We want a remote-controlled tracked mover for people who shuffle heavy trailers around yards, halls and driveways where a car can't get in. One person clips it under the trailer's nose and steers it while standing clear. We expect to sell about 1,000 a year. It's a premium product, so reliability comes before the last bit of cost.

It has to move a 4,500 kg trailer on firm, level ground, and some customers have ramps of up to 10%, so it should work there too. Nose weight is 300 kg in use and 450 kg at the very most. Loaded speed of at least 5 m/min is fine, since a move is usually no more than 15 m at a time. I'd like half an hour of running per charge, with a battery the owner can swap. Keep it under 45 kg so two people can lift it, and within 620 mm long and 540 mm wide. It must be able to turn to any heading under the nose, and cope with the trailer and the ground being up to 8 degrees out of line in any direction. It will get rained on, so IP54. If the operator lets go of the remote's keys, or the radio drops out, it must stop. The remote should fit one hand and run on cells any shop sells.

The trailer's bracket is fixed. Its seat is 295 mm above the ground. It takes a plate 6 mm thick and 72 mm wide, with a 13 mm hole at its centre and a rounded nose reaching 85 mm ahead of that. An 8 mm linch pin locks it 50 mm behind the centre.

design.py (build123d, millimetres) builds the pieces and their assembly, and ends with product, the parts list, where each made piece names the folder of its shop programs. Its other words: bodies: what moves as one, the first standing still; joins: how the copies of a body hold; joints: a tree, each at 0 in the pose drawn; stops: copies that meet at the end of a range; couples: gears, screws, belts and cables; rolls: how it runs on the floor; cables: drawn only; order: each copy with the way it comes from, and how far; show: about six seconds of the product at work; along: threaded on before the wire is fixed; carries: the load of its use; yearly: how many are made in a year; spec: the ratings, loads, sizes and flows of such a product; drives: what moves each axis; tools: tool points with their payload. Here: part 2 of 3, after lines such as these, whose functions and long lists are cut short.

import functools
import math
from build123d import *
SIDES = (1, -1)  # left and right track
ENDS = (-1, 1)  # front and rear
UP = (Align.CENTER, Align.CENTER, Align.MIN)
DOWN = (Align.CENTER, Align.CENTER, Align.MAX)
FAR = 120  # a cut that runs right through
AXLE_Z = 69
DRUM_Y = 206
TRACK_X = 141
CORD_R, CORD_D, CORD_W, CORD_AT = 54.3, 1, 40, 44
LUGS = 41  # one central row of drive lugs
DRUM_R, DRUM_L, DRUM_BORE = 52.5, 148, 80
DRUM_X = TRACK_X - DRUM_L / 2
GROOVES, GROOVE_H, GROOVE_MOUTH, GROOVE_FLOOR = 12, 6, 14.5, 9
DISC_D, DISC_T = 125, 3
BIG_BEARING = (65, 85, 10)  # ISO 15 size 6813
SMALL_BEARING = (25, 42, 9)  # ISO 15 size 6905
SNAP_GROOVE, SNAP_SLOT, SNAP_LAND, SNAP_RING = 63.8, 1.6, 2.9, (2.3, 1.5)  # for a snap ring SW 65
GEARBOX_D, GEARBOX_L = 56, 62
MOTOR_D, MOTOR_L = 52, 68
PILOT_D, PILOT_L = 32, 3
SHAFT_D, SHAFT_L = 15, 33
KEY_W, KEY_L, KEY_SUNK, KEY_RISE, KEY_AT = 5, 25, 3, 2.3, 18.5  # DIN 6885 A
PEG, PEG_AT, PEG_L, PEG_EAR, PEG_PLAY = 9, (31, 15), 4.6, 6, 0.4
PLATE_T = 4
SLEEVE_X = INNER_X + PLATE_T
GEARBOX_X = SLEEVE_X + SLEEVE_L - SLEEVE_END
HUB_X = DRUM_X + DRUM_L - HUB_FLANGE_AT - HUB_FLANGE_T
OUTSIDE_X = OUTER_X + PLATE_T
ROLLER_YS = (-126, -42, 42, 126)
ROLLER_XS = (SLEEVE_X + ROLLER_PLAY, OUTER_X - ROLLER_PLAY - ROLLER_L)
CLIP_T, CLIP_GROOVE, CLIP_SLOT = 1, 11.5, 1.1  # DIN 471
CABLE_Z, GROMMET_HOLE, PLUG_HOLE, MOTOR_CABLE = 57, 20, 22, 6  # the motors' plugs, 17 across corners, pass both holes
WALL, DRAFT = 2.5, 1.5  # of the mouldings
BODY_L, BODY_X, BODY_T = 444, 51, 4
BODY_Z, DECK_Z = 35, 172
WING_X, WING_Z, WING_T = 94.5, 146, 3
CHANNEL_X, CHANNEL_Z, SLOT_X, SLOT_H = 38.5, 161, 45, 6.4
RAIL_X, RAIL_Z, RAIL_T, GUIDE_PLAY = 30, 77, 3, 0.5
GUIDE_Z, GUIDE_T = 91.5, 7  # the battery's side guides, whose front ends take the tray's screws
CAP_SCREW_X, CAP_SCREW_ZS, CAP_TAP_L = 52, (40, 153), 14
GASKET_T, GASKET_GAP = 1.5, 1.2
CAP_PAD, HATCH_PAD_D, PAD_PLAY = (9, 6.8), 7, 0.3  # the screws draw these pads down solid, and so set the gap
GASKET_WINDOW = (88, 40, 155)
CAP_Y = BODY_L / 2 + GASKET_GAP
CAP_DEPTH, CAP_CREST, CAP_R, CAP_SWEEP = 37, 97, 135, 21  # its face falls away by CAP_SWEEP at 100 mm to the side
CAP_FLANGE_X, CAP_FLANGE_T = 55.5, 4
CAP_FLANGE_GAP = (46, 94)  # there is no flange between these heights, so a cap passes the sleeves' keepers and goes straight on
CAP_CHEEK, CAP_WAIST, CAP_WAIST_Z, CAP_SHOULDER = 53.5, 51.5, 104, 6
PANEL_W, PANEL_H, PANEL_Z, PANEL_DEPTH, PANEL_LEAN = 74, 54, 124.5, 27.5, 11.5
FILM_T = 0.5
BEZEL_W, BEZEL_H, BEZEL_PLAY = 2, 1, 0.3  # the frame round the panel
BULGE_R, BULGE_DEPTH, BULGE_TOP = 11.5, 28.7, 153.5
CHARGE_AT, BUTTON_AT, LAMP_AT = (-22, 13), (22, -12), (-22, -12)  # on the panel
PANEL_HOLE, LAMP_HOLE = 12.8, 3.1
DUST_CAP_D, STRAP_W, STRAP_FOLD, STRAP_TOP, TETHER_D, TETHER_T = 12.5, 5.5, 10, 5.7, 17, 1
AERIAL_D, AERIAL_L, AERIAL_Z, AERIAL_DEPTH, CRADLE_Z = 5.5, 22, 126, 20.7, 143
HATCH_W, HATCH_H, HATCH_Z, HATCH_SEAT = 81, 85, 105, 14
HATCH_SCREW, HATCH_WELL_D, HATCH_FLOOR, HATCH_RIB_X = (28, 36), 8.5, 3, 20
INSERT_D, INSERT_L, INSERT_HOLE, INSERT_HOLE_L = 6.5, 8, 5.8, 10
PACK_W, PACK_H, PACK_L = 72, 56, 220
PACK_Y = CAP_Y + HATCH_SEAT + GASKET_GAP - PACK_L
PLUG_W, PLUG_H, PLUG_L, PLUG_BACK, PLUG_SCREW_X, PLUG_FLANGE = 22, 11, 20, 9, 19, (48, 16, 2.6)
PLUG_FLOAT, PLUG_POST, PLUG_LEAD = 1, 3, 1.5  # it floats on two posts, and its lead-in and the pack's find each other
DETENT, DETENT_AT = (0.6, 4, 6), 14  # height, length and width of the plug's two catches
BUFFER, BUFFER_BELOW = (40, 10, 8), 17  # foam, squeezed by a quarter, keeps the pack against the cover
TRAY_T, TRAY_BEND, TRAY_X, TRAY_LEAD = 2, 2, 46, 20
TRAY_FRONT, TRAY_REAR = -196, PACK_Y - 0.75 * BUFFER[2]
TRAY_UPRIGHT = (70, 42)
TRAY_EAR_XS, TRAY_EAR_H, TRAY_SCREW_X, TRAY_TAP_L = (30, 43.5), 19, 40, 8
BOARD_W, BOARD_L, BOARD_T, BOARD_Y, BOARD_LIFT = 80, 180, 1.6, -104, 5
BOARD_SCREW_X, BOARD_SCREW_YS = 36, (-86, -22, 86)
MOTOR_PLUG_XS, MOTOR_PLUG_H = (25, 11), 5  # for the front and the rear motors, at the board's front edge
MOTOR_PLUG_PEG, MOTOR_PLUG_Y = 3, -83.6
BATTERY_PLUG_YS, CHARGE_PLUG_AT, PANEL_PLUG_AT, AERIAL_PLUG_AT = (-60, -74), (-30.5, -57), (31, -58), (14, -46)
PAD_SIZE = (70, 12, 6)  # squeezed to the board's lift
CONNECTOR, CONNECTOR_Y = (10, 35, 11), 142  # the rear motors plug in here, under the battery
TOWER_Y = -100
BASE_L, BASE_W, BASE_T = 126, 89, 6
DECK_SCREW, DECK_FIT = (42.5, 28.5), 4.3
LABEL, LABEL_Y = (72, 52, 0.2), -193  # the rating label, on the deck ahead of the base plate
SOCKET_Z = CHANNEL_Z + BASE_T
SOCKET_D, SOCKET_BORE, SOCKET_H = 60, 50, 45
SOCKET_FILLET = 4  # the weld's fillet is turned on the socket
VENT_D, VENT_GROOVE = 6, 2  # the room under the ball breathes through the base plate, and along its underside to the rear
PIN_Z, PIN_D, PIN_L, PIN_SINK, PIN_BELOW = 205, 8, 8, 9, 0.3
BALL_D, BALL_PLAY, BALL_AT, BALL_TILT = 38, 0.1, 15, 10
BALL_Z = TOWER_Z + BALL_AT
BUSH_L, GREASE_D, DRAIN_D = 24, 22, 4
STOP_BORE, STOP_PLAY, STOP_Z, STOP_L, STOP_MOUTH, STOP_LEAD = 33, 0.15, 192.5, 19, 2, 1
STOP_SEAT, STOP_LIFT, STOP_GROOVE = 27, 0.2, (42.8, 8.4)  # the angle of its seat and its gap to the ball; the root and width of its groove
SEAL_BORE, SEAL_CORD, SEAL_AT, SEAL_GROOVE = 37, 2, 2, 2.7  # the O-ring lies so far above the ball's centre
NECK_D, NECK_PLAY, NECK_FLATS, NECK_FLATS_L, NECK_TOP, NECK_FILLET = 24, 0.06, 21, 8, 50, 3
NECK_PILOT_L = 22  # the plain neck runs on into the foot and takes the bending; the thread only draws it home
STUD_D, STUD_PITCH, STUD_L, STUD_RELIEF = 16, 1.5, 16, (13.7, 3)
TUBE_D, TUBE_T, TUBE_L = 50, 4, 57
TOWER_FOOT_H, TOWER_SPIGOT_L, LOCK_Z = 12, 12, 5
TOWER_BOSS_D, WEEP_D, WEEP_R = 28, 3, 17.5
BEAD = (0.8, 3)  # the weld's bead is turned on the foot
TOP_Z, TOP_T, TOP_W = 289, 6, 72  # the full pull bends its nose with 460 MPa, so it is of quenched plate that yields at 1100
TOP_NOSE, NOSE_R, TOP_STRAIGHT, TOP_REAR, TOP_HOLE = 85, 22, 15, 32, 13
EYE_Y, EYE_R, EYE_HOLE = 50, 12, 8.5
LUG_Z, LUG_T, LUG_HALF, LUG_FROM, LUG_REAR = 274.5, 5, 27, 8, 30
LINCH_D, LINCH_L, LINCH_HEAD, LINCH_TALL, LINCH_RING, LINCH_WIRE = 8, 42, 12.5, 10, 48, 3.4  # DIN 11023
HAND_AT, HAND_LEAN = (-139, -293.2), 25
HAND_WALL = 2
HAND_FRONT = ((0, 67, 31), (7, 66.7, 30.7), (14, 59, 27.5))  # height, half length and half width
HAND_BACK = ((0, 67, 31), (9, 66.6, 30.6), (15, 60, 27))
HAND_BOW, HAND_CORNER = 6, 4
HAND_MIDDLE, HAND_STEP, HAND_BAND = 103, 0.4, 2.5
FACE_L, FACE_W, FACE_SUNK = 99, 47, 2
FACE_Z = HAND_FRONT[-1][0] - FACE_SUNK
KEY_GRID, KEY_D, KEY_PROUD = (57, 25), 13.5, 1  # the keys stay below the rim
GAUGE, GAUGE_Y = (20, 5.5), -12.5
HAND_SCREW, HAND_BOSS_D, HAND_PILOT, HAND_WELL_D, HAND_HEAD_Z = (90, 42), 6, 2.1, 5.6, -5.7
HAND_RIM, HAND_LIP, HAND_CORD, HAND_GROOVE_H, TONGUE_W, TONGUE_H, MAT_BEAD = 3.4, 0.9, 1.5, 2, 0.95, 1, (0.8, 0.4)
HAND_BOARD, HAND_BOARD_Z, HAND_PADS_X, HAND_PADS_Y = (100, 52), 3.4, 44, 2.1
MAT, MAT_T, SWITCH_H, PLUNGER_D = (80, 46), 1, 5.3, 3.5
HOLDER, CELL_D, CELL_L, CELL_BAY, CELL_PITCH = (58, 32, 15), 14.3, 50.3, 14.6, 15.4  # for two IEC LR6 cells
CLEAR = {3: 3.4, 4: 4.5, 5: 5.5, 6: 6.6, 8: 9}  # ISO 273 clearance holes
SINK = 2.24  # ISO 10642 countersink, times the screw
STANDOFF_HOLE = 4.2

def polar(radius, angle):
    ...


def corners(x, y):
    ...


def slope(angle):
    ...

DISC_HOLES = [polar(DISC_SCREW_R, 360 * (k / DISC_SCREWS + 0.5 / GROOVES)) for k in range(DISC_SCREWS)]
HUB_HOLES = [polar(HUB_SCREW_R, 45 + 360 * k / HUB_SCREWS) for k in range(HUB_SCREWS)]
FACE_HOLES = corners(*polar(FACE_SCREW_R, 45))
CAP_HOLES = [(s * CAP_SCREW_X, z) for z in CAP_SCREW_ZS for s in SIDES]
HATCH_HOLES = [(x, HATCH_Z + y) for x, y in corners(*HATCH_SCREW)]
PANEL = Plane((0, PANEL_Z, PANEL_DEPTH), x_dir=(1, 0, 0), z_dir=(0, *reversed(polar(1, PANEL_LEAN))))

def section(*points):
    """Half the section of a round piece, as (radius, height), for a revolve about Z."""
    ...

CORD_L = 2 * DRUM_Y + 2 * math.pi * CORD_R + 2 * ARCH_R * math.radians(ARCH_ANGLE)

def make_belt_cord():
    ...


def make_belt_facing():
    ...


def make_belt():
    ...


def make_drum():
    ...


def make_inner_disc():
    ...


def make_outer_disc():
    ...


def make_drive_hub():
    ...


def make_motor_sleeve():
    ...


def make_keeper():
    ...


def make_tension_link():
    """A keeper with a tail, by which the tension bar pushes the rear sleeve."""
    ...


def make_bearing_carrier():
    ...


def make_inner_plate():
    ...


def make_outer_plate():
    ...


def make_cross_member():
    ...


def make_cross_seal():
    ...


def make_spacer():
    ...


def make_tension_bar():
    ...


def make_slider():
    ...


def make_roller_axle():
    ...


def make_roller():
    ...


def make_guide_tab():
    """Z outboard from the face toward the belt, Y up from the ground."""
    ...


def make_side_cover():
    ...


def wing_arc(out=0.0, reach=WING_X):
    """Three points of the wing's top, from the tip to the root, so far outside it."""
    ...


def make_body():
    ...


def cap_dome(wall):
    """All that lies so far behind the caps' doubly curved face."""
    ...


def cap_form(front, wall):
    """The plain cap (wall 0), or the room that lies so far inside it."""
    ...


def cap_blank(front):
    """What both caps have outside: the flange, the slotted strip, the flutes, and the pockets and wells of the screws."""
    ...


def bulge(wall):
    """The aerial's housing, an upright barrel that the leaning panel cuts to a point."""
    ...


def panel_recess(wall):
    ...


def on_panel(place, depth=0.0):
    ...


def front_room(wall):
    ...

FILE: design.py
def panel_bezel():
    low, high = on_panel((0, -PANEL_H / 2 - BEZEL_PLAY)), on_panel((0, PANEL_H / 2 + BEZEL_PLAY), FILM_T)
    floor = Plane.XY.offset(high.Z - WALL)
    with BuildPart() as bezel:
        with BuildSketch(floor):
            with Locations((0, low.Y - BEZEL_W)):
                Rectangle(PANEL_W + 2 * (BEZEL_W + WALL), PANEL_H + 2 * (BEZEL_W + 1), align=(Align.CENTER, Align.MIN))
        extrude(amount=CAP_DEPTH / 2, taper=1)
        with BuildSketch(floor):
            with Locations((0, low.Y)):
                RectangleRounded(PANEL_W + 2 * BEZEL_PLAY, high.Y - low.Y, 1.5, align=(Align.CENTER, Align.MIN))
        extrude(amount=CAP_DEPTH / 2, taper=-1, mode=Mode.SUBTRACT)
        split(bisect_by=PANEL.offset(BEZEL_H), keep=Keep.BOTTOM)
        add(cap_dome(0.2), mode=Mode.INTERSECT)
    return bezel.part


def make_front_cap():
    with BuildPart() as cap:
        add(cap_blank(True))
        add(panel_recess(0), mode=Mode.SUBTRACT)
        add(panel_bezel())
        add(bulge(0))
        add(front_room(WALL), mode=Mode.SUBTRACT)
        for place, d in ((CHARGE_AT, PANEL_HOLE), (BUTTON_AT, PANEL_HOLE), (LAMP_AT, LAMP_HOLE)):
            with Locations(on_panel(place, -WALL / 2)):
                Cylinder(d / 2, 4 * WALL, mode=Mode.SUBTRACT)
        with BuildSketch(Plane.XZ.offset(-CRADLE_Z)):  # a cradle for the aerial
            with Locations((0, BULGE_DEPTH - BULGE_R)):
                Circle(BULGE_R - WALL / 2)
            with Locations((0, AERIAL_DEPTH + 0.5)):
                Rectangle(FAR, FAR, align=(Align.CENTER, Align.MAX), mode=Mode.SUBTRACT)
            with Locations((0, AERIAL_DEPTH)):
                Circle(AERIAL_D / 2 + 0.05, mode=Mode.SUBTRACT)
        extrude(amount=1.8, dir=(0, 1, 0))
    return cap.part


def hatch_pocket(wall):
    with BuildPart() as pocket:
        with BuildSketch(Plane.XY.offset(HATCH_SEAT - wall)):
            with Locations((0, HATCH_Z)):
                RectangleRounded(HATCH_W + 0.8 + 2 * wall, HATCH_H + 0.8 + 2 * wall, 5 + wall)
        extrude(amount=CAP_DEPTH, taper=-1)
    return pocket.part


def rear_room(wall):
    boss, deep = INSERT_D / 2 + 1.2 * wall, INSERT_HOLE_L + 0.8 * wall
    with BuildPart() as room:
        add(cap_form(False, wall))
        add(hatch_pocket(wall), mode=Mode.SUBTRACT)
        with Locations(*[(x, z, HATCH_SEAT) for x, z in HATCH_HOLES]):
            Cone(boss, boss + deep * slope(DRAFT), deep, align=DOWN, mode=Mode.SUBTRACT)
    return room.part


def make_rear_cap():
    with BuildPart() as cap:
        add(cap_blank(False))
        add(hatch_pocket(0), mode=Mode.SUBTRACT)
        add(rear_room(WALL), mode=Mode.SUBTRACT)
        with BuildSketch(Plane.XY.offset(HATCH_SEAT)):  # the battery slides out through this
            with Locations((0, HATCH_Z)):
                RectangleRounded(PACK_W + 2, PACK_H + 2, 3)
        extrude(amount=-WALL, mode=Mode.SUBTRACT)
        with Locations(*[(x, z, HATCH_SEAT) for x, z in HATCH_HOLES]):
            Cone(INSERT_HOLE / 2 - 0.05, INSERT_HOLE / 2 + 0.05, INSERT_HOLE_L, align=DOWN, mode=Mode.SUBTRACT)
    return cap.part


HATCH_FOOT = HATCH_SEAT + GASKET_GAP


def hatch_form(wall):
    with BuildPart() as form:
        with BuildSketch(Plane.XY.offset(HATCH_FOOT)):
            with Locations((0, HATCH_Z)):
                RectangleRounded(HATCH_W - 2 * wall, HATCH_H - 2 * wall, 5 - wall)
        extrude(amount=CAP_DEPTH, taper=1)
        add(cap_dome(wall), mode=Mode.INTERSECT)
        if wall:
            with Locations(*[(x, z, HATCH_FOOT) for x, z in HATCH_HOLES]):
                Cone(HATCH_WELL_D / 2 + 0.8 * wall, HATCH_WELL_D / 2 + 0.8 * wall + CAP_DEPTH * slope(1), CAP_DEPTH, align=UP, mode=Mode.SUBTRACT)
    return form.part


def make_battery_cover():
    with BuildPart() as ribs:  # they keep the battery in its plug
        with BuildSketch(Plane.XY.offset(HATCH_FOOT)):
            with Locations(*[(s * HATCH_RIB_X, HATCH_Z) for s in SIDES]):
                Rectangle(1.2, PACK_H - 10)
        extrude(amount=CAP_DEPTH, taper=-0.6)
        add(cap_dome(WALL / 2), mode=Mode.INTERSECT)
    with BuildPart() as cover:
        add(hatch_form(0))
        fillet([edge for face in cover.faces().filter_by(GeomType.REVOLUTION) for edge in face.edges()], 1.2)
        add(hatch_form(WALL), mode=Mode.SUBTRACT)
        add(ribs.part)
        with Locations(*[(x, z, HATCH_SEAT) for x, z in HATCH_HOLES]):
            Cylinder(HATCH_PAD_D / 2, GASKET_GAP, align=UP)
        with Locations(*[(x, z, HATCH_FOOT + HATCH_FLOOR) for x, z in HATCH_HOLES]):
            Cone(HATCH_WELL_D / 2, HATCH_WELL_D / 2 + CAP_DEPTH * slope(1), CAP_DEPTH, align=UP, mode=Mode.SUBTRACT)
            Cylinder(CLEAR[4] / 2, HATCH_FLOOR + GASKET_GAP, align=DOWN, mode=Mode.SUBTRACT)
    return cover.part


def make_cap_gasket():
    tip, mid, root = wing_arc()
    wide, low, high = GASKET_WINDOW
    notch = CAP_SCREW_X - CAP_PAD[1] / 2 - PAD_PLAY, CAP_SCREW_ZS[0] + CAP_PAD[0] / 2 + PAD_PLAY
    with BuildPart() as gasket:
        with BuildSketch():
            with BuildLine():
                Polyline(root, (CHANNEL_X + 0.5, DECK_Z), (CHANNEL_X + 0.5, CHANNEL_Z - 0.5), (0, CHANNEL_Z - 0.5), (0, BODY_Z), (notch[0], BODY_Z),
                         notch, (CAP_WAIST, notch[1]), (CAP_WAIST, CAP_FLANGE_GAP[1]), (CAP_FLANGE_X - 1, CAP_FLANGE_GAP[1]), (CAP_FLANGE_X - 1, WING_Z),
                         (WING_X, WING_Z), tip)
                ThreePointArc(tip, mid, root)
            make_face()
            mirror(about=Plane.YZ)
            with Locations((0, low)):
                RectangleRounded(wide, high - low, 3, align=(Align.CENTER, Align.MIN), mode=Mode.SUBTRACT)
            with Locations(*CAP_HOLES[2:]):
                SlotOverall(*(size + 2 * PAD_PLAY for size in CAP_PAD), rotation=90, mode=Mode.SUBTRACT)
        extrude(amount=GASKET_T, dir=(0, 0, 1))
    return gasket.part


def make_cover_gasket():
    with BuildPart() as gasket:
        with BuildSketch():
            RectangleRounded(HATCH_W, HATCH_H, 5)
            RectangleRounded(PACK_W + 2, PACK_H + 2, 3, mode=Mode.SUBTRACT)
            with Locations(*corners(*HATCH_SCREW)):
                Circle(HATCH_PAD_D / 2 + PAD_PLAY, mode=Mode.SUBTRACT)
        extrude(amount=GASKET_T)
    return gasket.part


def make_panel_film():
    lean = math.radians(PANEL_LEAN)
    centre = (PANEL_DEPTH + FILM_T / 2 - BULGE_DEPTH + BULGE_R) / math.sin(lean)
    with BuildPart() as film:
        with BuildSketch():
            RectangleRounded(PANEL_W, PANEL_H, 1.5)
            with Locations((0, centre)):  # clears the aerial's housing
                Ellipse(BULGE_R + 0.4, (BULGE_R + 0.4) / math.sin(lean), mode=Mode.SUBTRACT)
            with Locations(CHARGE_AT, BUTTON_AT):
                Circle(PANEL_HOLE / 2 - 0.2, mode=Mode.SUBTRACT)
            with Locations((LAMP_AT[0], LAMP_AT[1] - 0.3)):
                Circle(LAMP_HOLE / 2 + 0.3, mode=Mode.SUBTRACT)
        extrude(amount=FILM_T)
    return film.part


# ---------------------------------------------------------------- electrics

BOARD_HOLES = [(s * BOARD_SCREW_X, y) for y in BOARD_SCREW_YS for s in SIDES]
TRAY_OUT, TRAY_EAR_Y = TRAY_BEND + TRAY_T, BODY_L / 2 + TRAY_T


def angle_section(reach, high):
    """A flange of the tray: the bend and its leg, with the leg's outside at reach."""
    with BuildSketch() as flange:
        with Locations((reach - TRAY_OUT, TRAY_OUT)):
            Circle(TRAY_OUT)
            Circle(TRAY_BEND, mode=Mode.SUBTRACT)
            Rectangle(TRAY_OUT, TRAY_OUT, align=(Align.MIN, Align.MAX), mode=Mode.INTERSECT)
        with Locations((reach, TRAY_OUT)):
            Rectangle(TRAY_T, high - TRAY_OUT, align=(Align.MAX, Align.MIN))
    return flange.sketch


def tray_floor(front, rear):
    """The flat of the tray, with its two arms ending at front and its tongue at rear. The motors' leads come up between the arms."""
    tongue, root = TRAY_UPRIGHT[0] / 2, TRAY_REAR - 2 * TRAY_OUT
    with BuildSketch() as flat:
        Polygon((0, TRAY_FRONT), (TRAY_EAR_XS[0], TRAY_FRONT), (TRAY_EAR_XS[0], front), (TRAY_EAR_XS[1], front), (TRAY_EAR_XS[1], TRAY_FRONT - TRAY_LEAD / 2),
                (TRAY_X, TRAY_FRONT), (TRAY_X, root - TRAY_LEAD), (tongue, root), (tongue, rear), (0, rear), align=None)
        mirror(about=Plane.YZ)
        with Locations(*[(x, BOARD_Y + y) for x, y in BOARD_HOLES]):
            Circle(STANDOFF_HOLE / 2, mode=Mode.SUBTRACT)
    return flat.sketch


def plug_cutout():
    with BuildSketch() as holes:
        RectangleRounded(PLUG_W + 2 * PLUG_FLOAT + 0.4, PLUG_H + 2 * PLUG_FLOAT + 0.4, 0.5)
        with Locations(*[(s * PLUG_SCREW_X, 0) for s in SIDES]):
            Circle(STANDOFF_HOLE / 2)
    return holes.sketch


def make_tray():
    with BuildPart() as tray:
        extrude(tray_floor(TRAY_OUT - TRAY_EAR_Y, TRAY_REAR - TRAY_OUT), amount=TRAY_T, dir=(0, 0, 1))
        extrude(Plane.YZ * angle_section(TRAY_REAR, TRAY_UPRIGHT[1]), amount=TRAY_UPRIGHT[0] / 2, both=True)
        for s in SIDES:
            ear = Plane((s * sum(TRAY_EAR_XS) / 2, 0, 0), x_dir=(0, -1, 0), z_dir=(-1, 0, 0))
            extrude(ear * angle_section(TRAY_EAR_Y, TRAY_EAR_H), amount=(TRAY_EAR_XS[1] - TRAY_EAR_XS[0]) / 2, both=True)
        with BuildSketch(Plane.XZ.offset(BODY_L / 2)):
            with Locations(*[(s * TRAY_SCREW_X, GUIDE_Z - RAIL_Z) for s in SIDES]):
                Circle(CLEAR[3] / 2)
        extrude(amount=TRAY_T, mode=Mode.SUBTRACT)
        with BuildSketch(Plane.XZ.offset(-TRAY_REAR)):
            with Locations((0, PACK_H / 2)):
                add(plug_cutout())
        extrude(amount=TRAY_T, mode=Mode.SUBTRACT)
    return tray.part


def make_controller_board():
    with BuildPart() as board:
        with BuildSketch():
            Rectangle(BOARD_W, BOARD_L)
            with Locations(*BOARD_HOLES):
                Circle(3.2 / 2, mode=Mode.SUBTRACT)
            with Locations(*[(0, y) for y in BATTERY_PLUG_YS]):  # for the battery's leads
                Circle(4.4 / 2, mode=Mode.SUBTRACT)
            with Locations(*[(s * x, MOTOR_PLUG_Y) for x in MOTOR_PLUG_XS for s in SIDES]):
                Circle(MOTOR_PLUG_PEG / 2, mode=Mode.SUBTRACT)
        extrude(amount=BOARD_T)
    return board.part


# ---------------------------------------------------------------- socket and tower

def make_base_plate():
    with BuildPart() as plate:
        with BuildSketch():
            RectangleRounded(BASE_W, BASE_L, 2)
            with Locations(*corners(DECK_SCREW[0] + 2, DECK_SCREW[1])):  # the deck's screws lock in these notches
                SlotCenterToCenter(4, DECK_FIT, mode=Mode.SUBTRACT)
            Circle(VENT_D / 2, mode=Mode.SUBTRACT)
        extrude(amount=BASE_T)
        Box(VENT_D, BASE_L / 2, VENT_GROOVE, align=(Align.CENTER, Align.MIN, Align.MIN), mode=Mode.SUBTRACT)
    return plate.part


SOCKET_PROFILE = [(SOCKET_D / 2 + SOCKET_FILLET, 0), (SOCKET_D / 2 + SOCKET_FILLET, 1), (SOCKET_D / 2, 1 + SOCKET_FILLET),
                  (SOCKET_D / 2, SOCKET_H - 0.5), (SOCKET_D / 2 - 0.5, SOCKET_H)]


def make_socket():
    with BuildPart() as socket:
        revolve(section((SOCKET_BORE / 2, 0), *SOCKET_PROFILE, (SOCKET_BORE / 2 + 0.5, SOCKET_H), (SOCKET_BORE / 2, SOCKET_H - 0.5)), Axis.Z)
        with Locations((0, 0, PIN_Z - SOCKET_Z)):
            Cylinder(PIN_D / 2, SOCKET_D + 1, rotation=(0, 90, 0), mode=Mode.SUBTRACT)
            Cylinder(PIN_D / 2, SOCKET_D + 1, rotation=(90, 0, 0), mode=Mode.SUBTRACT)
        with Locations(*[Plane((*polar(SOCKET_D / 2, 90 * k), PIN_Z - SOCKET_Z), z_dir=(*polar(-1, 90 * k), 0)) for k in range(4)]):
            Cone(PIN_SINK / 2, 0, PIN_SINK / 2, align=UP, mode=Mode.SUBTRACT)
        with Locations((0, 0, BUSH_L + DRAIN_D / 2)):  # rain runs out at the rear, above the seal
            Cylinder(DRAIN_D / 2, SOCKET_D, rotation=(-90, 0, 0), align=UP, mode=Mode.SUBTRACT)
    return socket.part


BUSH_D = SOCKET_BORE + 0.09  # a press fit
SEAT_D = BALL_D + 0.08  # bored over size, as the press fit closes it
SEAT_AT = BALL_Z - SOCKET_Z


def make_swivel_bush():
    with BuildPart() as bush:
        revolve(section((GREASE_D / 2, 0), (BUSH_D / 2 - 0.5, 0), (BUSH_D / 2, 0.5), (BUSH_D / 2, BUSH_L), (SEAT_D / 2 + 0.5, BUSH_L),
                        (SEAT_D / 2, BUSH_L - 0.5), (SEAT_D / 2, SEAT_AT), (GREASE_D / 2, SEAT_AT)), Axis.Z)
        with Locations((0, 0, SEAT_AT)):
            Sphere(SEAT_D / 2, arc_size2=0, align=DOWN, mode=Mode.SUBTRACT)
        with Locations((0, 0, SEAT_AT + SEAL_AT)):
            Cylinder(SEAL_BORE / 2 + SEAL_CORD, SEAL_GROOVE, mode=Mode.SUBTRACT)
    return bush.part


def cone_r(off, angle, height):
    """The radius, so high above the ball's centre, of a cone of that half angle whose side passes the centre at the distance off."""
    cos, sin = polar(1, angle)
    return (off - height * sin) / cos


def cone_z(off, angle, radius):
    """The height above the ball's centre at which that cone has the radius."""
    return cone_r(off, 90 - angle, radius)


BALL_R, NECK_R, STUD_AT = (BALL_D - BALL_PLAY) / 2, (NECK_D - NECK_PLAY) / 2, NECK_TOP + NECK_PILOT_L
BALL_FOOT = (math.sqrt(BALL_R**2 - BALL_AT**2), 0)
SHANK_OFF = (STOP_BORE - BALL_PLAY) / 2
SHANK_TOP = (NECK_R, BALL_AT + cone_z(SHANK_OFF, BALL_TILT, NECK_R))
BLEND_ANGLE = BALL_TILT + math.degrees(math.acos((SHANK_OFF + NECK_FILLET) / (BALL_R + NECK_FILLET)))
BLEND_FROM, BLEND_CENTRE = ((x, BALL_AT + z) for x, z in (polar(BALL_R, BLEND_ANGLE), polar(BALL_R + NECK_FILLET, BLEND_ANGLE)))
BLEND_TO = tuple(a - b for a, b in zip(BLEND_CENTRE, polar(NECK_FILLET, BALL_TILT)))

STOP_R, STOP_UP, STOP_GROOVE_AT = (SOCKET_BORE - STOP_PLAY) / 2, STOP_Z - BALL_Z, PIN_Z + PIN_D / 2 - STOP_GROOVE[1] - STOP_Z
STOP_CONE = [(cone_r(BALL_R + STOP_LIFT, STOP_SEAT, STOP_UP), 0), (STOP_BORE / 2, cone_z(BALL_R + STOP_LIFT, STOP_SEAT, STOP_BORE / 2) - STOP_UP)]
STOP_OUTSIDE = [(STOP_R - STOP_LEAD, 0), (STOP_R, STOP_LEAD), (STOP_R, STOP_L)]
STOP_FUNNEL = [(STOP_BORE / 2 + STOP_MOUTH, STOP_L), (STOP_BORE / 2, STOP_L - STOP_MOUTH)]


def make_swivel_collar():
    with BuildPart() as collar:
        revolve(section(*STOP_OUTSIDE, *STOP_FUNNEL, *reversed(STOP_CONE)), Axis.Z)
        with BuildSketch(Plane.XZ):
            with Locations((STOP_GROOVE[0] / 2, STOP_GROOVE_AT)):
                Rectangle(STOP_R, STOP_GROOVE[1], align=Align.MIN)
        revolve(axis=Axis.Z, mode=Mode.SUBTRACT)
    return collar.part

def make_tower_plug():
    stud, relief, top = STUD_D / 2, STUD_RELIEF[0] / 2, STUD_AT + STUD_L
    with BuildPart() as plug:
        with BuildSketch(Plane.XZ):
            with BuildLine():
                ThreePointArc(BALL_FOOT, (BALL_R, BALL_AT), BLEND_FROM)
                RadiusArc(BLEND_FROM, BLEND_TO, NECK_FILLET)
                Polyline(BLEND_TO, SHANK_TOP, (NECK_R, STUD_AT - 0.5), (NECK_R - 0.5, STUD_AT), (relief, STUD_AT), (relief, STUD_AT + STUD_RELIEF[1]),
                         (stud, STUD_AT + STUD_RELIEF[1]), (stud, top - 1.2), (stud - 1.2, top), (0, top), (0, 0), BALL_FOOT)
            make_face()
        revolve(axis=Axis.Z)
        with BuildSketch(Plane.XY.offset(NECK_TOP)):  # flats for a spanner
            Circle(NECK_D)
            Rectangle(NECK_FLATS, NECK_FLATS, mode=Mode.SUBTRACT)
        extrude(amount=-NECK_FLATS_L, mode=Mode.SUBTRACT)
    return plug.part


TOWER_SPIGOT_R, TOWER_SPIGOT_TOP, TOWER_BOSS_TOP = TUBE_D / 2 - TUBE_T - 0.2, TOWER_FOOT_H + TOWER_SPIGOT_L, NECK_PILOT_L + STUD_L
TOWER_SPIGOT = [(TUBE_D / 2, TOWER_FOOT_H), (TOWER_SPIGOT_R, TOWER_FOOT_H), (TOWER_SPIGOT_R, TOWER_SPIGOT_TOP - 0.5), (TOWER_SPIGOT_R - 0.5, TOWER_SPIGOT_TOP),
                (TOWER_BOSS_D / 2, TOWER_SPIGOT_TOP), (TOWER_BOSS_D / 2, TOWER_BOSS_TOP - 1), (TOWER_BOSS_D / 2 - 1, TOWER_BOSS_TOP)]
TOWER_BORE = [(NECK_D / 2 + 0.5, 0), (NECK_D / 2, 0.5), (NECK_D / 2, NECK_PILOT_L)]


def make_tower_foot():
    rim = TUBE_D / 2
    with BuildPart() as foot:
        with BuildSketch(Plane.XZ):
            with BuildLine():
                ThreePointArc((rim, TOWER_FOOT_H - BEAD[1]), (rim + BEAD[0], TOWER_FOOT_H - BEAD[1] / 2), (rim, TOWER_FOOT_H))
                Polyline(*TOWER_SPIGOT, (STUD_D / 2, TOWER_BOSS_TOP), (STUD_D / 2, NECK_PILOT_L), *reversed(TOWER_BORE),
                         (rim - 1, 0), (rim, 1), (rim, TOWER_FOOT_H - BEAD[1]))
            make_face()
        revolve(axis=Axis.Z)
        with Locations((0, 0, LOCK_Z)):
            Cylinder(6 / 2, TUBE_D, rotation=(0, 90, 0), align=UP, mode=Mode.SUBTRACT)
        with Locations((0, WEEP_R)):  # the tube drains here
            Hole(WEEP_D / 2)
    return foot.part


def make_tower_tube():
    with BuildPart() as tube:
        with BuildSketch():
            Circle(TUBE_D / 2)
            Circle(TUBE_D / 2 - TUBE_T, mode=Mode.SUBTRACT)
        extrude(amount=TUBE_L)
    return tube.part


def eye():
    """The tail that the linch pin goes through."""
    with BuildSketch() as tail:
        with Locations((0, EYE_Y / 2)):
            SlotCenterToCenter(EYE_Y, 2 * EYE_R, rotation=90)
    return tail.sketch


def make_top_plate():
    x, y = polar(NOSE_R, -24)
    nose = (x, y - TOP_NOSE + NOSE_R)
    with BuildPart() as plate:
        with BuildSketch() as flat:
            with BuildLine():
                Polyline((0, -TOP_NOSE), (0, TOP_REAR), (TOP_W / 2, TOP_REAR), (TOP_W / 2, -TOP_STRAIGHT))
                TangentArc((TOP_W / 2, -TOP_STRAIGHT), nose, tangent=(0, -1))
                RadiusArc(nose, (0, -TOP_NOSE), NOSE_R)
            make_face()
            mirror(about=Plane.YZ)
            add(eye())
            shoulders = flat.vertices().filter_by(lambda v: abs(v.Y - TOP_REAR) < 0.01)
            fillet([v for v in shoulders if abs(v.X) < EYE_R + 1], 10)
            fillet([v for v in flat.vertices() if abs(v.Y - TOP_REAR) < 0.01 and abs(v.X) > TOP_W / 2 - 1], 2)
            Circle(TOP_HOLE / 2, mode=Mode.SUBTRACT)
            with Locations((0, EYE_Y)):
                Circle(EYE_HOLE / 2, mode=Mode.SUBTRACT)
        extrude(amount=TOP_T, dir=(0, 0, 1))
    return plate.part


def make_lower_lug():
    with BuildPart() as lug:
        with BuildSketch() as flat:
            with Locations((0, LUG_FROM)):
                Rectangle(2 * LUG_HALF, LUG_REAR - LUG_FROM, align=(Align.CENTER, Align.MIN))
            add(eye())
            fillet([v for v in flat.vertices() if abs(v.Y - LUG_REAR) < 0.01], 7)
            Circle(TUBE_D / 2, mode=Mode.SUBTRACT)
            with Locations((0, EYE_Y)):
                Circle(EYE_HOLE / 2, mode=Mode.SUBTRACT)
        extrude(amount=LUG_T)
    return lug.part


def make_fillet_weld(leg, arc):
    """The bead under a plate, round the tube."""
    with BuildPart() as bead:
        revolve(section((TUBE_D / 2, 0), (TUBE_D / 2, -leg), (TUBE_D / 2 + leg, 0)), Axis.Z, arc)
    return bead.part


# ---------------------------------------------------------------- handset

HAND_HOLES = corners(HAND_SCREW[0] / 2, HAND_SCREW[1] / 2)
KEY_PLACES = corners(KEY_GRID[0] / 2, KEY_GRID[1] / 2)
HAND_CEILING = FACE_Z - HAND_WALL
HAND_FLOOR = HAND_BACK[-1][0] - HAND_WALL
HAND_BOARD_TOP = HAND_BOARD_Z + BOARD_T


def hand_outline(x, y, corner):
    with BuildSketch() as outline:
        with BuildLine():
            for s in SIDES:
                ThreePointArc((s * (x - HAND_BOW), -s * y), (s * x, 0), (s * (x - HAND_BOW), s * y))
                Line((s * (x - HAND_BOW), s * y), (-s * (x - HAND_BOW), s * y))
        make_face()
        fillet(outline.vertices(), corner)
    return outline.sketch


def hand_seam(inset):
    """The outline of the seam, so far in from the outside."""
    return hand_outline(HAND_FRONT[0][1] - inset, HAND_FRONT[0][2] - inset, HAND_CORNER - inset)


def seam_band(outer, inner, height):
    with BuildPart() as band:
        with BuildSketch():
            add(hand_seam(outer))
            add(hand_seam(inner), mode=Mode.SUBTRACT)
        extrude(amount=abs(height), dir=(0, 0, height))
    return band.part


def hand_groove():
    return seam_band(HAND_LIP, HAND_LIP + HAND_CORD, HAND_GROOVE_H)


def hand_form(rows, wall, top=None):
    """A half of the handset with its open side on Z = 0 (wall 0), or the room inside it."""
    with BuildPart() as form:
        for k, (z, half_l, half_w) in enumerate(rows):
            with BuildSketch(Plane.XY.offset(z - wall * (0, 0.4, 1)[k])):
                add(hand_outline(half_l - wall * (1, 1, 0.4)[k], half_w - wall * (1, 1, 0.7)[k], HAND_CORNER - wall))
        loft(ruled=True)
        if top:
            split(bisect_by=Plane.XY.offset(top), keep=Keep.BOTTOM)
    return form.part


def hand_outside(rows):
    """The two ends and a band along the seam stand proud of the middle."""
    with BuildPart() as middle:
        add(hand_form(rows, HAND_STEP))
        fillet(middle.faces().sort_by(Axis.Z)[-1].edges(), 1.5 - HAND_STEP)
    with BuildPart() as form:
        add(hand_form(rows, 0))
        fillet(form.faces().sort_by(Axis.Z)[-1].edges(), 1.5)
        with BuildSketch(Plane.XY.offset(HAND_BAND)):
            Rectangle(HAND_MIDDLE, FAR)
        extrude(amount=rows[-1][0], taper=-DRAFT, mode=Mode.SUBTRACT)
        add(middle.part)
    return form.part


def make_handset_front():
    with BuildPart() as shell:
        add(hand_outside(HAND_FRONT))
        add(hand_form(HAND_FRONT, HAND_WALL, HAND_CEILING), mode=Mode.SUBTRACT)
        add(seam_band(HAND_WALL - TONGUE_W, HAND_WALL, -TONGUE_H))
        with BuildSketch(Plane.XY.offset(FACE_Z)):
            RectangleRounded(FACE_L + 0.6, FACE_W + 0.6, 1.5)
        extrude(amount=FACE_SUNK, mode=Mode.SUBTRACT)
        with BuildSketch(Plane.XY.offset(FACE_Z)):
            with Locations(*KEY_PLACES):
                Circle(KEY_D / 2 + 0.3)
            with Locations((0, GAUGE_Y)):
                SlotOverall(GAUGE[0] + 0.2, GAUGE[1] + 0.2)
        extrude(amount=-HAND_WALL, mode=Mode.SUBTRACT)
        with Locations(*[(x, y, HAND_BOARD_TOP) for x, y in HAND_HOLES]):
            Cone(HAND_BOSS_D / 2 - 0.2, HAND_BOSS_D / 2, HAND_CEILING - HAND_BOARD_TOP, align=UP)
            Cylinder(HAND_PILOT / 2, HAND_CEILING - HAND_BOARD_TOP + 0.9, align=UP, mode=Mode.SUBTRACT)
    return shell.part


def hand_pillars(wall):
    """The back's four hollow pillars, which press the board against the front; Z runs toward the back."""
    deep = HAND_BACK[-1][0] + HAND_HEAD_Z + wall
    with BuildPart() as pillars:
        with Locations(*[(x, y, -HAND_HEAD_Z - wall) for x, y in HAND_HOLES]):
            Cone(HAND_WELL_D / 2 + 0.8 * wall, HAND_WELL_D / 2 + 0.8 * wall + deep * slope(DRAFT), deep, align=UP)
    return pillars.part


def hand_back_room(wall):
    with BuildPart() as room:
        extrude(hand_seam(HAND_RIM * wall / HAND_WALL), amount=HAND_BACK[-1][0], dir=(0, 0, 1), taper=1)
        add(hand_form(HAND_BACK, wall), mode=Mode.INTERSECT)
        add(hand_pillars(wall), mode=Mode.SUBTRACT)
    return room.part


def make_handset_back():
    with BuildPart() as shell:
        add(hand_outside(HAND_BACK))
        add(hand_back_room(HAND_WALL), mode=Mode.SUBTRACT)
        add(hand_groove(), mode=Mode.SUBTRACT)
        with Locations(*[(x, y, -HAND_BOARD_Z) for x, y in HAND_HOLES]):
            Cone(HAND_BOSS_D / 2 - 0.1, HAND_BOSS_D / 2 + 0.2, HAND_BOARD_Z - HAND_HEAD_Z - 1, align=UP)
            Cone(1.6, 1.45, HAND_BOARD_Z - HAND_HEAD_Z, align=UP, mode=Mode.SUBTRACT)
        add(hand_pillars(0), mode=Mode.SUBTRACT)
        with BuildSketch(Plane.XY.offset(HAND_FLOOR)):  # ribs round the cell holder
            with Locations(*[(s * (HOLDER[0] / 2 + 0.9), 0) for s in SIDES]):
                Rectangle(1.2, HOLDER[1] / 2)
            with Locations(*[(0, s * (HOLDER[1] / 2 + 0.9)) for s in SIDES]):
                Rectangle(HOLDER[0] / 2, 1.2)
        extrude(amount=-3, taper=1)
    return shell.part


KEY_TOP = FACE_Z + FILM_T + KEY_PROUD


def keypad_form(wall):
    with BuildPart() as form:
        with BuildSketch(Plane.XY.offset(HAND_BOARD_TOP)):
            RectangleRounded(MAT[0] - 2 * wall, MAT[1] - 2 * wall, 4 - wall)
        extrude(amount=HAND_CEILING - HAND_BOARD_TOP - wall)
        with Locations(*[(x, y, HAND_BOARD_TOP) for x, y in KEY_PLACES]):
            Cylinder(KEY_D / 2 - wall, KEY_TOP - HAND_BOARD_TOP - wall, align=UP)
        fillet(form.edges().group_by(Axis.Z)[-1], 1.3 - wall)
    return form.part


def make_keypad():
    """The mat has no opening; it is translucent, and the lamp shines through it."""
    with BuildPart() as keypad:
        add(keypad_form(0))
        add(keypad_form(MAT_T), mode=Mode.SUBTRACT)
        with Locations(*[(x, y, HAND_BOARD_TOP + SWITCH_H) for x, y in KEY_PLACES]):  # plungers on the switches
            Cone(PLUNGER_D / 2, PLUNGER_D / 2 + 0.2, KEY_TOP - HAND_BOARD_TOP - SWITCH_H - MAT_T, align=UP)
        with BuildSketch(Plane.XY.offset(HAND_CEILING)):
            RectangleRounded(*MAT, 4)
            offset(amount=-MAT_BEAD[0], mode=Mode.SUBTRACT)
        extrude(amount=MAT_BEAD[1])
    return keypad.part


def make_handset_film():
    with BuildPart() as film:
        with BuildSketch():
            RectangleRounded(FACE_L, FACE_W, 1.5)
            with Locations(*KEY_PLACES):
                Circle(KEY_D / 2 + 0.3, mode=Mode.SUBTRACT)
            with Locations((0, GAUGE_Y)):
                SlotOverall(GAUGE[0] - 1, GAUGE[1] - 1, mode=Mode.SUBTRACT)
        extrude(amount=FILM_T)
    return film.part


def make_lamp_window():
    with BuildPart() as window:
        with BuildSketch():
            SlotOverall(*GAUGE)
        extrude(amount=HAND_WALL)
    return window.part


def make_handset_board():
    with BuildPart() as board:
        with BuildSketch():
            Rectangle(*HAND_BOARD)
            with Locations(*HAND_HOLES):
                Circle(3.2 / 2, mode=Mode.SUBTRACT)
        extrude(amount=BOARD_T)
    return board.part


# ---------------------------------------------------------------- bought parts

def shank(d, length, start=0.0):
    tip = min(0.12 * d, 0.6)
    return [(0, -length), (d / 2 - tip, -length), (d / 2, tip - length), (d / 2, start)]


def hexagon(flats, height):
    with BuildSketch(Plane.XY.offset(height)) as shape:
        RegularPolygon(flats / 2, 6, major_radius=False)
    return shape.sketch


def make_cap_screw(d, length):  # ISO 4762
    head, key = {4: (7, 3), 5: (8.5, 4), 6: (10, 5)}[d]
    with BuildPart() as screw:
        revolve(section(*shank(d, length), (head / 2, 0), (head / 2, 0.9 * d), (head / 2 - 0.1 * d, d), (0, d)), Axis.Z)
        extrude(hexagon(key, d), amount=-0.55 * d, mode=Mode.SUBTRACT)
    return screw.part


def domed_screw(d, length, head, high, land, crown):
    with BuildPart() as screw:
        with BuildSketch(Plane.XZ):
            with BuildLine():
                Polyline((crown / 2, high), (0, high), *shank(d, length), (head / 2, 0), (head / 2, land))
                RadiusArc((head / 2, land), (crown / 2, high), -0.45 * head)
            make_face()
        revolve(axis=Axis.Z)
    return screw.part


def make_button_screw(d, length):  # ISO 7380
    head, key = {3: (5.7, 2), 4: (7.6, 2.5), 5: (9.5, 3), 6: (10.5, 4), 8: (14, 5)}[d]
    with BuildPart() as screw:
        add(domed_screw(d, length, head, 0.55 * d, 0.08 * d, 1.25 * key))
        extrude(hexagon(key, 0.55 * d), amount=-0.33 * d, mode=Mode.SUBTRACT)
    return screw.part


def make_pan_screw(d, length):  # ISO 7045, and its thread-forming kin
    head, high = {4: (8, 3.1), 2.6: (4.9, 2.1)}[d]
    with BuildPart() as screw:
        add(domed_screw(d, length, head, high, 0.45 * high, 0.58 * head))
        with BuildSketch(Plane.XY.offset(high)):
            Rectangle(0.5 * head, 0.12 * head)
            Rectangle(0.12 * head, 0.5 * head)
        extrude(amount=-0.6 * high, mode=Mode.SUBTRACT)
    return screw.part


def make_sunk_screw(d, length):  # ISO 10642
    with BuildPart() as screw:
        revolve(section(*shank(d, length, (1 - SINK) * d / 2), (SINK * d / 2, 0), (0, 0)), Axis.Z)
        extrude(hexagon({4: 2.5, 6: 4}[d], 0), amount=-0.4 * d, mode=Mode.SUBTRACT)
    return screw.part


def make_set_screw(d, length, slotted=False):  # ISO 4026, or ISO 4766 with a slot
    with BuildPart() as screw:
        revolve(section(*shank(d, length), (0, 0)), Axis.Z)
        if slotted:
            Box(d, 1.2, 2.5, align=DOWN, mode=Mode.SUBTRACT)
        else:
            extrude(hexagon(d / 2, 0), amount=-0.7 * d, mode=Mode.SUBTRACT)
    return screw.part


def make_flanged_screw():  # ISO 7380-2 M5 x 10
    with BuildPart() as screw:
        add(make_button_screw(5, 10))
        Cylinder(11.8 / 2, 1, align=UP)
    return screw.part


def make_nut(d, flats, high):
    with BuildPart() as nut:
        extrude(hexagon(flats, 0), amount=high)
        Hole(d / 2)
    return nut.part


def make_ring(bore, outside, high):
    """A washer or a stand-off."""
    with BuildPart() as ring:
        Cylinder(outside / 2, high, align=UP)
        Hole(bore / 2)
    return ring.part


def make_bearing_ring(size, outer):
    bore, outside, wide = size
    part = bore + 0.32 * (outside - bore)
    low, high = (part + 0.3, outside) if outer else (bore, part)
    seal = outside - 0.28 * (outside - bore)
    with BuildPart() as ring:
        Cylinder(high / 2, wide, align=UP)
        Hole(low / 2)
        chamfer(ring.edges().filter_by(GeomType.CIRCLE).filter_by(lambda e: abs(2 * e.radius - (outside if outer else bore)) < 0.01), 0.4)
        if outer:  # the lip seals lie a little below the faces
            with Locations((0, 0, 0), (0, 0, wide)):
                Cylinder(seal / 2, 1.2, mode=Mode.SUBTRACT)
    return ring.part


def make_snap_ring():  # SW 65
    with BuildPart() as ring:
        with BuildSketch():
            Circle(SNAP_GROOVE / 2 + SNAP_RING[0])
            Circle(SNAP_GROOVE / 2, mode=Mode.SUBTRACT)
            Rectangle(4, SNAP_GROOVE, align=(Align.CENTER, Align.MIN), mode=Mode.SUBTRACT)
        extrude(amount=SNAP_RING[1])
    return ring.part


def make_swivel_seal():
    with BuildPart() as seal:
        Torus((SEAL_BORE + SEAL_CORD) / 2, SEAL_CORD / 2)
    return seal.part


def make_insert():
    with BuildPart() as insert:
        revolve(section((2, 0), (INSERT_D / 2, 0), (INSERT_D / 2, 1 - INSERT_L), (INSERT_D / 2 - 0.5, -INSERT_L), (2, -INSERT_L)), Axis.Z)
    return insert.part


def make_circlip():  # DIN 471, 12 x 1
    inner = CLIP_GROOVE / 2
    with BuildPart() as ring:
        with BuildSketch():
            with Locations((0, 0.35)):
                Circle(inner + 1.45)
            with Locations(*[(s * 3.35, -0.6 * inner) for s in SIDES]):
                Rectangle(3.4, inner + 3.3, align=(Align.CENTER, Align.MAX))
            Circle(inner + 3.3, mode=Mode.INTERSECT)
            Circle(inner, mode=Mode.SUBTRACT)
            Rectangle(3.3, 3 * inner, align=(Align.CENTER, Align.MAX), mode=Mode.SUBTRACT)
            with Locations(*[(s * 3.35, -6.5) for s in SIDES]):
                Circle(0.85, mode=Mode.SUBTRACT)
        extrude(amount=CLIP_T / 2, both=True)
    return ring.part


def make_gearbox():
    with BuildPart() as box:
        Cylinder(GEARBOX_D / 2, GEARBOX_L, align=DOWN)
        chamfer(box.edges().filter_by(GeomType.CIRCLE), 1)
        Cylinder(PILOT_D / 2 - 0.02, PILOT_L, align=UP)
        with Locations((0, 0, PILOT_L)):
            Cylinder(SHAFT_D / 2 + 0.05, 20, align=DOWN, mode=Mode.SUBTRACT)
        with Locations(*FACE_HOLES):
            Cylinder(5 / 2, 10, align=DOWN, mode=Mode.SUBTRACT)
    return box.part


def make_motor():
    with BuildPart() as can:
        with Locations((0, 0, -GEARBOX_L)):
            Cylinder(MOTOR_D / 2, MOTOR_L, align=DOWN)
        fillet(can.edges().sort_by(Axis.Z)[0], 3)
    return can.part


def make_key():
    with BuildPart() as key:
        with BuildSketch():
            SlotOverall(KEY_L, KEY_W)
        extrude(amount=KEY_W)
        chamfer(key.faces().sort_by(Axis.Z)[0].edges() + key.faces().sort_by(Axis.Z)[-1].edges(), 0.3)
    return key.part


KEY_SEAT = Plane((SHAFT_D / 2 - KEY_SUNK, 0, KEY_AT), x_dir=(0, 0, 1), z_dir=(1, 0, 0))


def make_output_shaft():
    radius, back = SHAFT_D / 2 - 0.01, PILOT_L - 19.8
    with BuildPart() as shaft:
        revolve(section((0, back), (radius, back), (radius, SHAFT_L - 0.5), (radius - 0.5, SHAFT_L), (0, SHAFT_L)), Axis.Z)
        with BuildSketch(KEY_SEAT):
            SlotOverall(KEY_L, KEY_W - 0.02)  # P9
        extrude(amount=KEY_W, mode=Mode.SUBTRACT)
    return shaft.part


def make_grommet():
    """It is slit to go round a lead that has its plug on; the slit is shut in the hole."""
    with BuildPart() as grommet:
        Cylinder(GROMMET_HOLE / 2 + 2, 2, align=DOWN)
        fillet(grommet.edges().filter_by(GeomType.CIRCLE), 0.7)
        Cylinder(GROMMET_HOLE / 2, BODY_T, align=UP)
        with Locations((0, 0, BODY_T)):  # the lip that snaps through
            Cone(GROMMET_HOLE / 2 + 0.7, GROMMET_HOLE / 2 - 0.7, 2.5, align=UP)
        for low, high in ((-2, 1.5), (2.5, BODY_T + 2.5)):  # the membrane between these follows the rear drum's take-up
            revolve(section((0, low), (GROMMET_HOLE / 2 - 2, low), (GROMMET_HOLE / 2 - 2, high), (0, high)), Axis.Z, mode=Mode.SUBTRACT)
        Cylinder(MOTOR_CABLE / 2 + 1, BODY_T, align=UP)  # its collar grips the cable
        Hole(MOTOR_CABLE / 2)
    return grommet.part


def detents(half, at):
    """The two ramped catches on the battery plug's sides, or their notches in the pack."""
    high, long, wide = DETENT
    with BuildPart() as catches:
        with BuildSketch(Plane.XZ):
            Polygon((half, at - long / 2), (half + high, at - long / 2 + high), (half + high, at), (half, at + long / 2), align=None)
            mirror(about=Plane.YZ)
        extrude(amount=wide / 2, both=True)
    return catches.part


def make_battery():
    with BuildPart() as pack:
        with BuildSketch():
            RectangleRounded(PACK_W, PACK_H, 4)
        extrude(amount=PACK_L)
        chamfer(pack.faces().sort_by(Axis.Z)[0].edges(), 1.5)
        Box(PLUG_W + 0.3, PLUG_H + 0.3, TRAY_REAR + PLUG_L - PACK_Y + 0.2, align=UP, mode=Mode.SUBTRACT)  # its socket, whose floor stops it
        chamfer(pack.faces().sort_by(Axis.Z)[0].inner_wires()[0].edges(), 1)
        add(detents(PLUG_W / 2 + 0.15, TRAY_REAR + DETENT_AT - PACK_Y), mode=Mode.SUBTRACT)
        with BuildSketch(Plane.YZ):  # the pull tab
            with Locations((0, PACK_L + 4)):
                SlotOverall(36, 10)
                SlotOverall(33, 7, mode=Mode.SUBTRACT)
        extrude(amount=12, both=True)
    return pack.part


def make_battery_plug():
    with BuildPart() as plug:
        with BuildSketch():
            RectangleRounded(*PLUG_FLANGE[:2], 3)
            with Locations(*[(s * PLUG_SCREW_X, 0) for s in SIDES]):
                Circle(STANDOFF_HOLE / 2 + PLUG_FLOAT, mode=Mode.SUBTRACT)
        extrude(amount=PLUG_FLANGE[2])
        with Locations((0, 0, -PLUG_BACK)):
            Box(PLUG_W, PLUG_H, PLUG_BACK + PLUG_L, align=UP)
        chamfer(plug.faces().sort_by(Axis.Z)[-1].edges(), PLUG_LEAD)
        add(detents(PLUG_W / 2, DETENT_AT))
    return plug.part


def make_connector(size):
    """An in-line plug in its socket."""
    with BuildPart() as connector:
        Box(*size, align=UP)
        with Locations((0, 0, size[2])):  # its latch
            Box(4, 12, 3, align=UP)
    return connector.part


def make_rating_label():
    with BuildPart() as label:
        with BuildSketch():
            RectangleRounded(*LABEL[:2], 2)
        extrude(amount=LABEL[2])
    return label.part


def make_battery_buffer():
    with BuildPart() as buffer:
        Box(*BUFFER, align=UP)
    return buffer.part


def make_thermal_pad():
    with BuildPart() as pad:
        Box(*PAD_SIZE, align=UP)
    return pad.part


def make_charge_socket():
    with BuildPart() as body:
        revolve(section((0, -14), (6, -14), (6, 0), (7.5, 0), (7.5, 1.5), (7, 2), (3.15, 2), (3.15, -8), (1.2, -8), (1.2, -3), (0, -3)), Axis.Z)
        with Locations((0, 3, -14), (0, -3, -14)):
            Box(2.2, 0.4, 4.5, align=DOWN)
    return body.part


def make_dust_cap():
    with BuildPart() as cap:
        revolve(section((0, 0), (2.7, 0), (3.3, 1.5), (3.3, 3), (DUST_CAP_D / 2, 3), (DUST_CAP_D / 2, 4), (DUST_CAP_D / 2 - 1, 5), (0, 5)), Axis.Z)
        with BuildSketch(Plane.XY.offset(STRAP_TOP)) as strap:  # its strap and the tab to pull on
            with Locations((0, STRAP_FOLD)):
                Rectangle(STRAP_W, 24, align=(Align.CENTER, Align.MAX))
            fillet(strap.vertices().group_by(Axis.Y)[0], 2)
        extrude(amount=-2.2)
    return cap.part


def make_cap_tether():
    """The dust cap's ring, which lies under the socket's flange, and the fold of its strap."""
    with BuildPart() as tether:
        with BuildSketch():
            Circle(TETHER_D / 2)
            Rectangle(STRAP_W, STRAP_FOLD, align=(Align.CENTER, Align.MIN))
            Circle(12 / 2, mode=Mode.SUBTRACT)
        extrude(amount=TETHER_T)
        with Locations((0, STRAP_FOLD)):
            Box(STRAP_W, 1.5, STRAP_TOP, align=(Align.CENTER, Align.MIN, Align.MIN))
        fillet(tether.edges().filter_by(Axis.X).group_by(Axis.Y)[-1], 1.2)
    return tether.part


def make_button_body():
    with BuildPart() as body:
        revolve(section((0, -18), (5, -18), (5, -12), (6, -12), (6, 0), (8, 0), (8, 0.5), (6.5, 1.5), (4.6, 1.5), (4.6, -2.5), (0, -2.5)), Axis.Z)
        with Locations((2.5, 0, -18), (-2.5, 0, -18)):
            Box(0.5, 2.2, 5, align=DOWN)
    return body.part


def make_button():
    with BuildPart() as button:
        with Locations((0, 0, -1)):
            Cylinder(4.5, 2.8, align=UP)
        fillet(button.edges().sort_by(Axis.Z)[-1], 0.5)
    return button.part


def make_lamp():
    with BuildPart() as led:
        Cylinder(1.9, 1, align=UP)
        Cylinder(1.5, 5.2, align=UP)
        fillet(led.edges().sort_by(Axis.Z)[-1], 1.45)
        Box(3, 0.5, 4, align=DOWN)
    return led.part


def make_aerial():
    with BuildPart() as aerial:
        Cylinder(AERIAL_D / 2, AERIAL_L, align=UP)
        fillet(aerial.edges().sort_by(Axis.Z)[-1], 1.5)
    return aerial.part


def make_linch_pin():
    with BuildPart() as pin:
        Cylinder(LINCH_HEAD / 2, LINCH_TALL, align=UP)
        fillet(pin.edges().sort_by(Axis.Z)[-1], 1)
        Cylinder(LINCH_D / 2, LINCH_L, align=DOWN)
        chamfer(pin.edges().sort_by(Axis.Z)[0], 1)
        with Locations((0, 0, LINCH_TALL / 2)):
            Cylinder(LINCH_WIRE / 2 + 0.15, LINCH_HEAD + 1, rotation=(0, 90, 0), mode=Mode.SUBTRACT)
    return pin.part


RING_R = (LINCH_RING - LINCH_WIRE) / 2
RING_OUT = (LINCH_HEAD + LINCH_WIRE) / 2
RING_DROP = math.sqrt(RING_R**2 - RING_OUT**2) + RING_R
RING_LEAN = math.degrees(math.asin((LINCH_D + LINCH_WIRE + 0.1) / 2 / RING_DROP))  # closed, it rests on the pin's side


def make_linch_ring():
    with BuildPart() as ring:
        with BuildLine(Plane.XZ) as path:
            Line((0.5, 0), (RING_OUT, 0))
            ThreePointArc((RING_OUT, 0), (0, -RING_DROP), (-RING_OUT, 0))
            Line((-RING_OUT, 0), (-0.5, 0))
            fillet([v for v in path.vertices() if abs(v.X) > 1], 1.5 * LINCH_WIRE)
        with BuildSketch(Plane((0.5, 0, 0), z_dir=(1, 0, 0))):
            Circle(LINCH_WIRE / 2)
        sweep(path=path.wires()[0])
    return ring.part


CELL_Z = 1 + CELL_D / 2


def make_cell_holder():
    with BuildPart() as holder:
        Box(*HOLDER, align=UP)
        with BuildSketch(Plane.YZ):
            with Locations(*[(s * CELL_PITCH / 2, CELL_Z + (CELL_BAY - CELL_D) / 2) for s in SIDES]):
                Circle(CELL_BAY / 2)
                Rectangle(CELL_D - 0.7, HOLDER[2], align=(Align.CENTER, Align.MIN))  # the cells snap in past these lips
        extrude(amount=CELL_L / 2, both=True, mode=Mode.SUBTRACT)
    return holder.part


def make_handset_seal():
    path = hand_seam(HAND_LIP + HAND_CORD / 2).face().outer_wire()
    with BuildPart() as cord:
        with BuildSketch(Plane(path @ 0, z_dir=path % 0)):
            Circle(HAND_CORD / 2)
        sweep(path=path)
    return cord.part


def make_cell():
    with BuildPart() as cell:
        Cylinder(CELL_D / 2, CELL_L - 1.2, align=UP)
        chamfer(cell.edges().filter_by(GeomType.CIRCLE), 0.4)
        Cylinder(2.55, CELL_L, align=UP)
    return cell.part


# ---------------------------------------------------------------- assembly

DRIVES = [(s, e) for s in SIDES for e in ENDS]
ROLLERS = [(s, y, x) for s in SIDES for y in ROLLER_YS for x in ROLLER_XS]
FLIP = Rot(180, 0, 0)
DRUM_TURN = math.degrees((CORD_L / LUGS - DRUM_Y % (CORD_L / LUGS)) / CORD_R)  # a groove meets the first lug past the lower run


def beside(side, out, y=0.0, z=AXLE_Z):
    """A place on a track, so far from the centre plane: Z outboard, Y up."""
    return Plane((side * out, y, z), x_dir=(0, side, 0), z_dir=(side, 0, 0)).location


def side_plate(side, out):
    return beside(1, out if side > 0 else -out - PLATE_T)


def turning(side, end, out):
    return beside(side, out, end * DRUM_Y) * Rot(0, 0, side * end * DRUM_TURN)


def carrier_at(side, end):
    return beside(side, OUTSIDE_X, end * DRUM_Y) * Rot(0, 0, 0 if side * end > 0 else 180)


def cap_at(end, y=CAP_Y):
    return Plane((0, end * y, 0), x_dir=(-end, 0, 0), z_dir=(0, end, 0)).location


def keeper_at(side, y):
    """Z inboard, X toward the front."""
    return beside(side, SLEEVE_X - PEG_L, y) * FLIP * Rot(0, 0, 180 if side > 0 else 0)


def tower(z):
    return Pos(0, TOWER_Y, z)


ON_FILM = cap_at(-1) * PANEL.offset(FILM_T).location
CHARGE_PLACE = ON_FILM * Pos(CHARGE_AT)
LAMP_PLACE = cap_at(-1) * Pos(on_panel(LAMP_AT, -WALL / 2)) * Pos(0, 0, -2.7)
PACK_AT = cap_at(1, 0) * Pos(0, RAIL_Z + PACK_H / 2)
LINCH_AT = tower(TOP_Z + TOP_T) * Pos(0, EYE_Y)
HAND_LIFT = HAND_BACK[1][2] * math.cos(math.radians(HAND_LEAN)) + HAND_BACK[1][0] * math.sin(math.radians(HAND_LEAN))
HAND = Pos(*HAND_AT, HAND_LIFT) * Rot(90 - HAND_LEAN, 0, 0)
KEEPER_YS = (-DRUM_Y - PEG_AT[0], -DRUM_Y + PEG_AT[0], DRUM_Y + PEG_AT[0])
WASHER_T = 0.8

if __name__ == "__main__":
    belt, drum, inner_disc, outer_disc, hub = make_belt(), make_drum(), make_inner_disc(), make_outer_disc(), make_drive_hub()
    sleeve, carrier, gearbox, motor, shaft, key = make_motor_sleeve(), make_bearing_carrier(), make_gearbox(), make_motor(), make_output_shaft(), make_key()
    big_outer, big_inner, small_outer, small_inner = (make_bearing_ring(size, outer) for size in (BIG_BEARING, SMALL_BEARING) for outer in (True, False))
    inner_plate, outer_plate, cross, spacer, bar = make_inner_plate(), make_outer_plate(), make_cross_member(), make_spacer(), make_tension_bar()
    slider, axle, roller, clip, tab, cover = make_slider(), make_roller_axle(), make_roller(), make_circlip(), make_guide_tab(), make_side_cover()
    cord, facing = make_belt_cord(), make_belt_facing()
    snap_ring, keeper, link, connector = make_snap_ring(), make_keeper(), make_tension_link(), make_connector(CONNECTOR)
    gasket, seal, grommet, pad, cell, insert = make_cap_gasket(), make_cross_seal(), make_grommet(), make_thermal_pad(), make_cell(), make_insert()
    washer, panel_nut, flanged, pin = make_ring(3.2, 9, WASHER_T), make_nut(12, 14, 3), make_flanged_screw(), make_set_screw(PIN_D, PIN_L, True)
    standoff, post = make_ring(3, STANDOFF_HOLE, TRAY_T + BOARD_LIFT), make_ring(3, STANDOFF_HOLE, TRAY_T + PLUG_POST)
    m4x12, m4x16, m5x12, m6x12 = (make_cap_screw(*size) for size in ((4, 12), (4, 16), (5, 12), (6, 12)))
    b3x6, b3x8, b4x6, b4x20, b6x8, b8x16 = (make_button_screw(*size) for size in ((3, 6), (3, 8), (4, 6), (4, 20), (6, 8), (8, 16)))
    s4x8, s4x10, s4x12, s6x25 = (make_sunk_screw(*size) for size in ((4, 8), (4, 10), (4, 12), (6, 25)))
    p4x10, tapping = make_pan_screw(4, 10), make_pan_screw(2.6, 16)

    assembly = Compound(children=[
        cap_at(-1, 0) * make_body(),  # Body-1
        *[beside(s, TRACK_X) * belt for s in SIDES],  # Belt
        *[beside(s, TRACK_X + k * CORD_AT) * cord for s in SIDES for k in ENDS],  # Belt cord

        *[beside(s, TRACK_X + k * CORD_AT) * facing for s in SIDES for k in ENDS],  # Belt facing
        *[turning(s, e, DRUM_X) * drum for s, e in DRIVES],  # Drum
        *[turning(s, e, DRUM_X) * FLIP * Rot(0, 0, -360 / GROOVES) * inner_disc for s, e in DRIVES],  # Inner disc
        *[turning(s, e, DRUM_X + DRUM_L) * outer_disc for s, e in DRIVES],  # Outer disc
        *[turning(s, e, DRUM_X - DISC_T) * Pos(at) * FLIP * s4x12 for s, e in DRIVES for at in DISC_HOLES],  # Inner disc screw
        *[turning(s, e, DRUM_X + DRUM_L + DISC_T) * Pos(at) * s4x12 for s, e in DRIVES for at in DISC_HOLES],  # Outer disc screw
        *[turning(s, e, HUB_X) * hub for s, e in DRIVES],  # Drive hub
        *[turning(s, e, DRUM_X + DRUM_L + DISC_T) * Pos(at) * s4x8 for s, e in DRIVES for at in HUB_HOLES],  # Hub screw
        *[turning(s, e, GEARBOX_X) * shaft for s, e in DRIVES],  # Output shaft
        *[turning(s, e, GEARBOX_X) * KEY_SEAT.location * key for s, e in DRIVES],  # Shaft key
        *[beside(s, GEARBOX_X, e * DRUM_Y) * gearbox for s, e in DRIVES],  # Gearbox
        *[beside(s, GEARBOX_X, e * DRUM_Y) * motor for s, e in DRIVES],  # Motor
        *[beside(s, SLEEVE_X, e * DRUM_Y) * sleeve for s, e in DRIVES],  # Motor sleeve
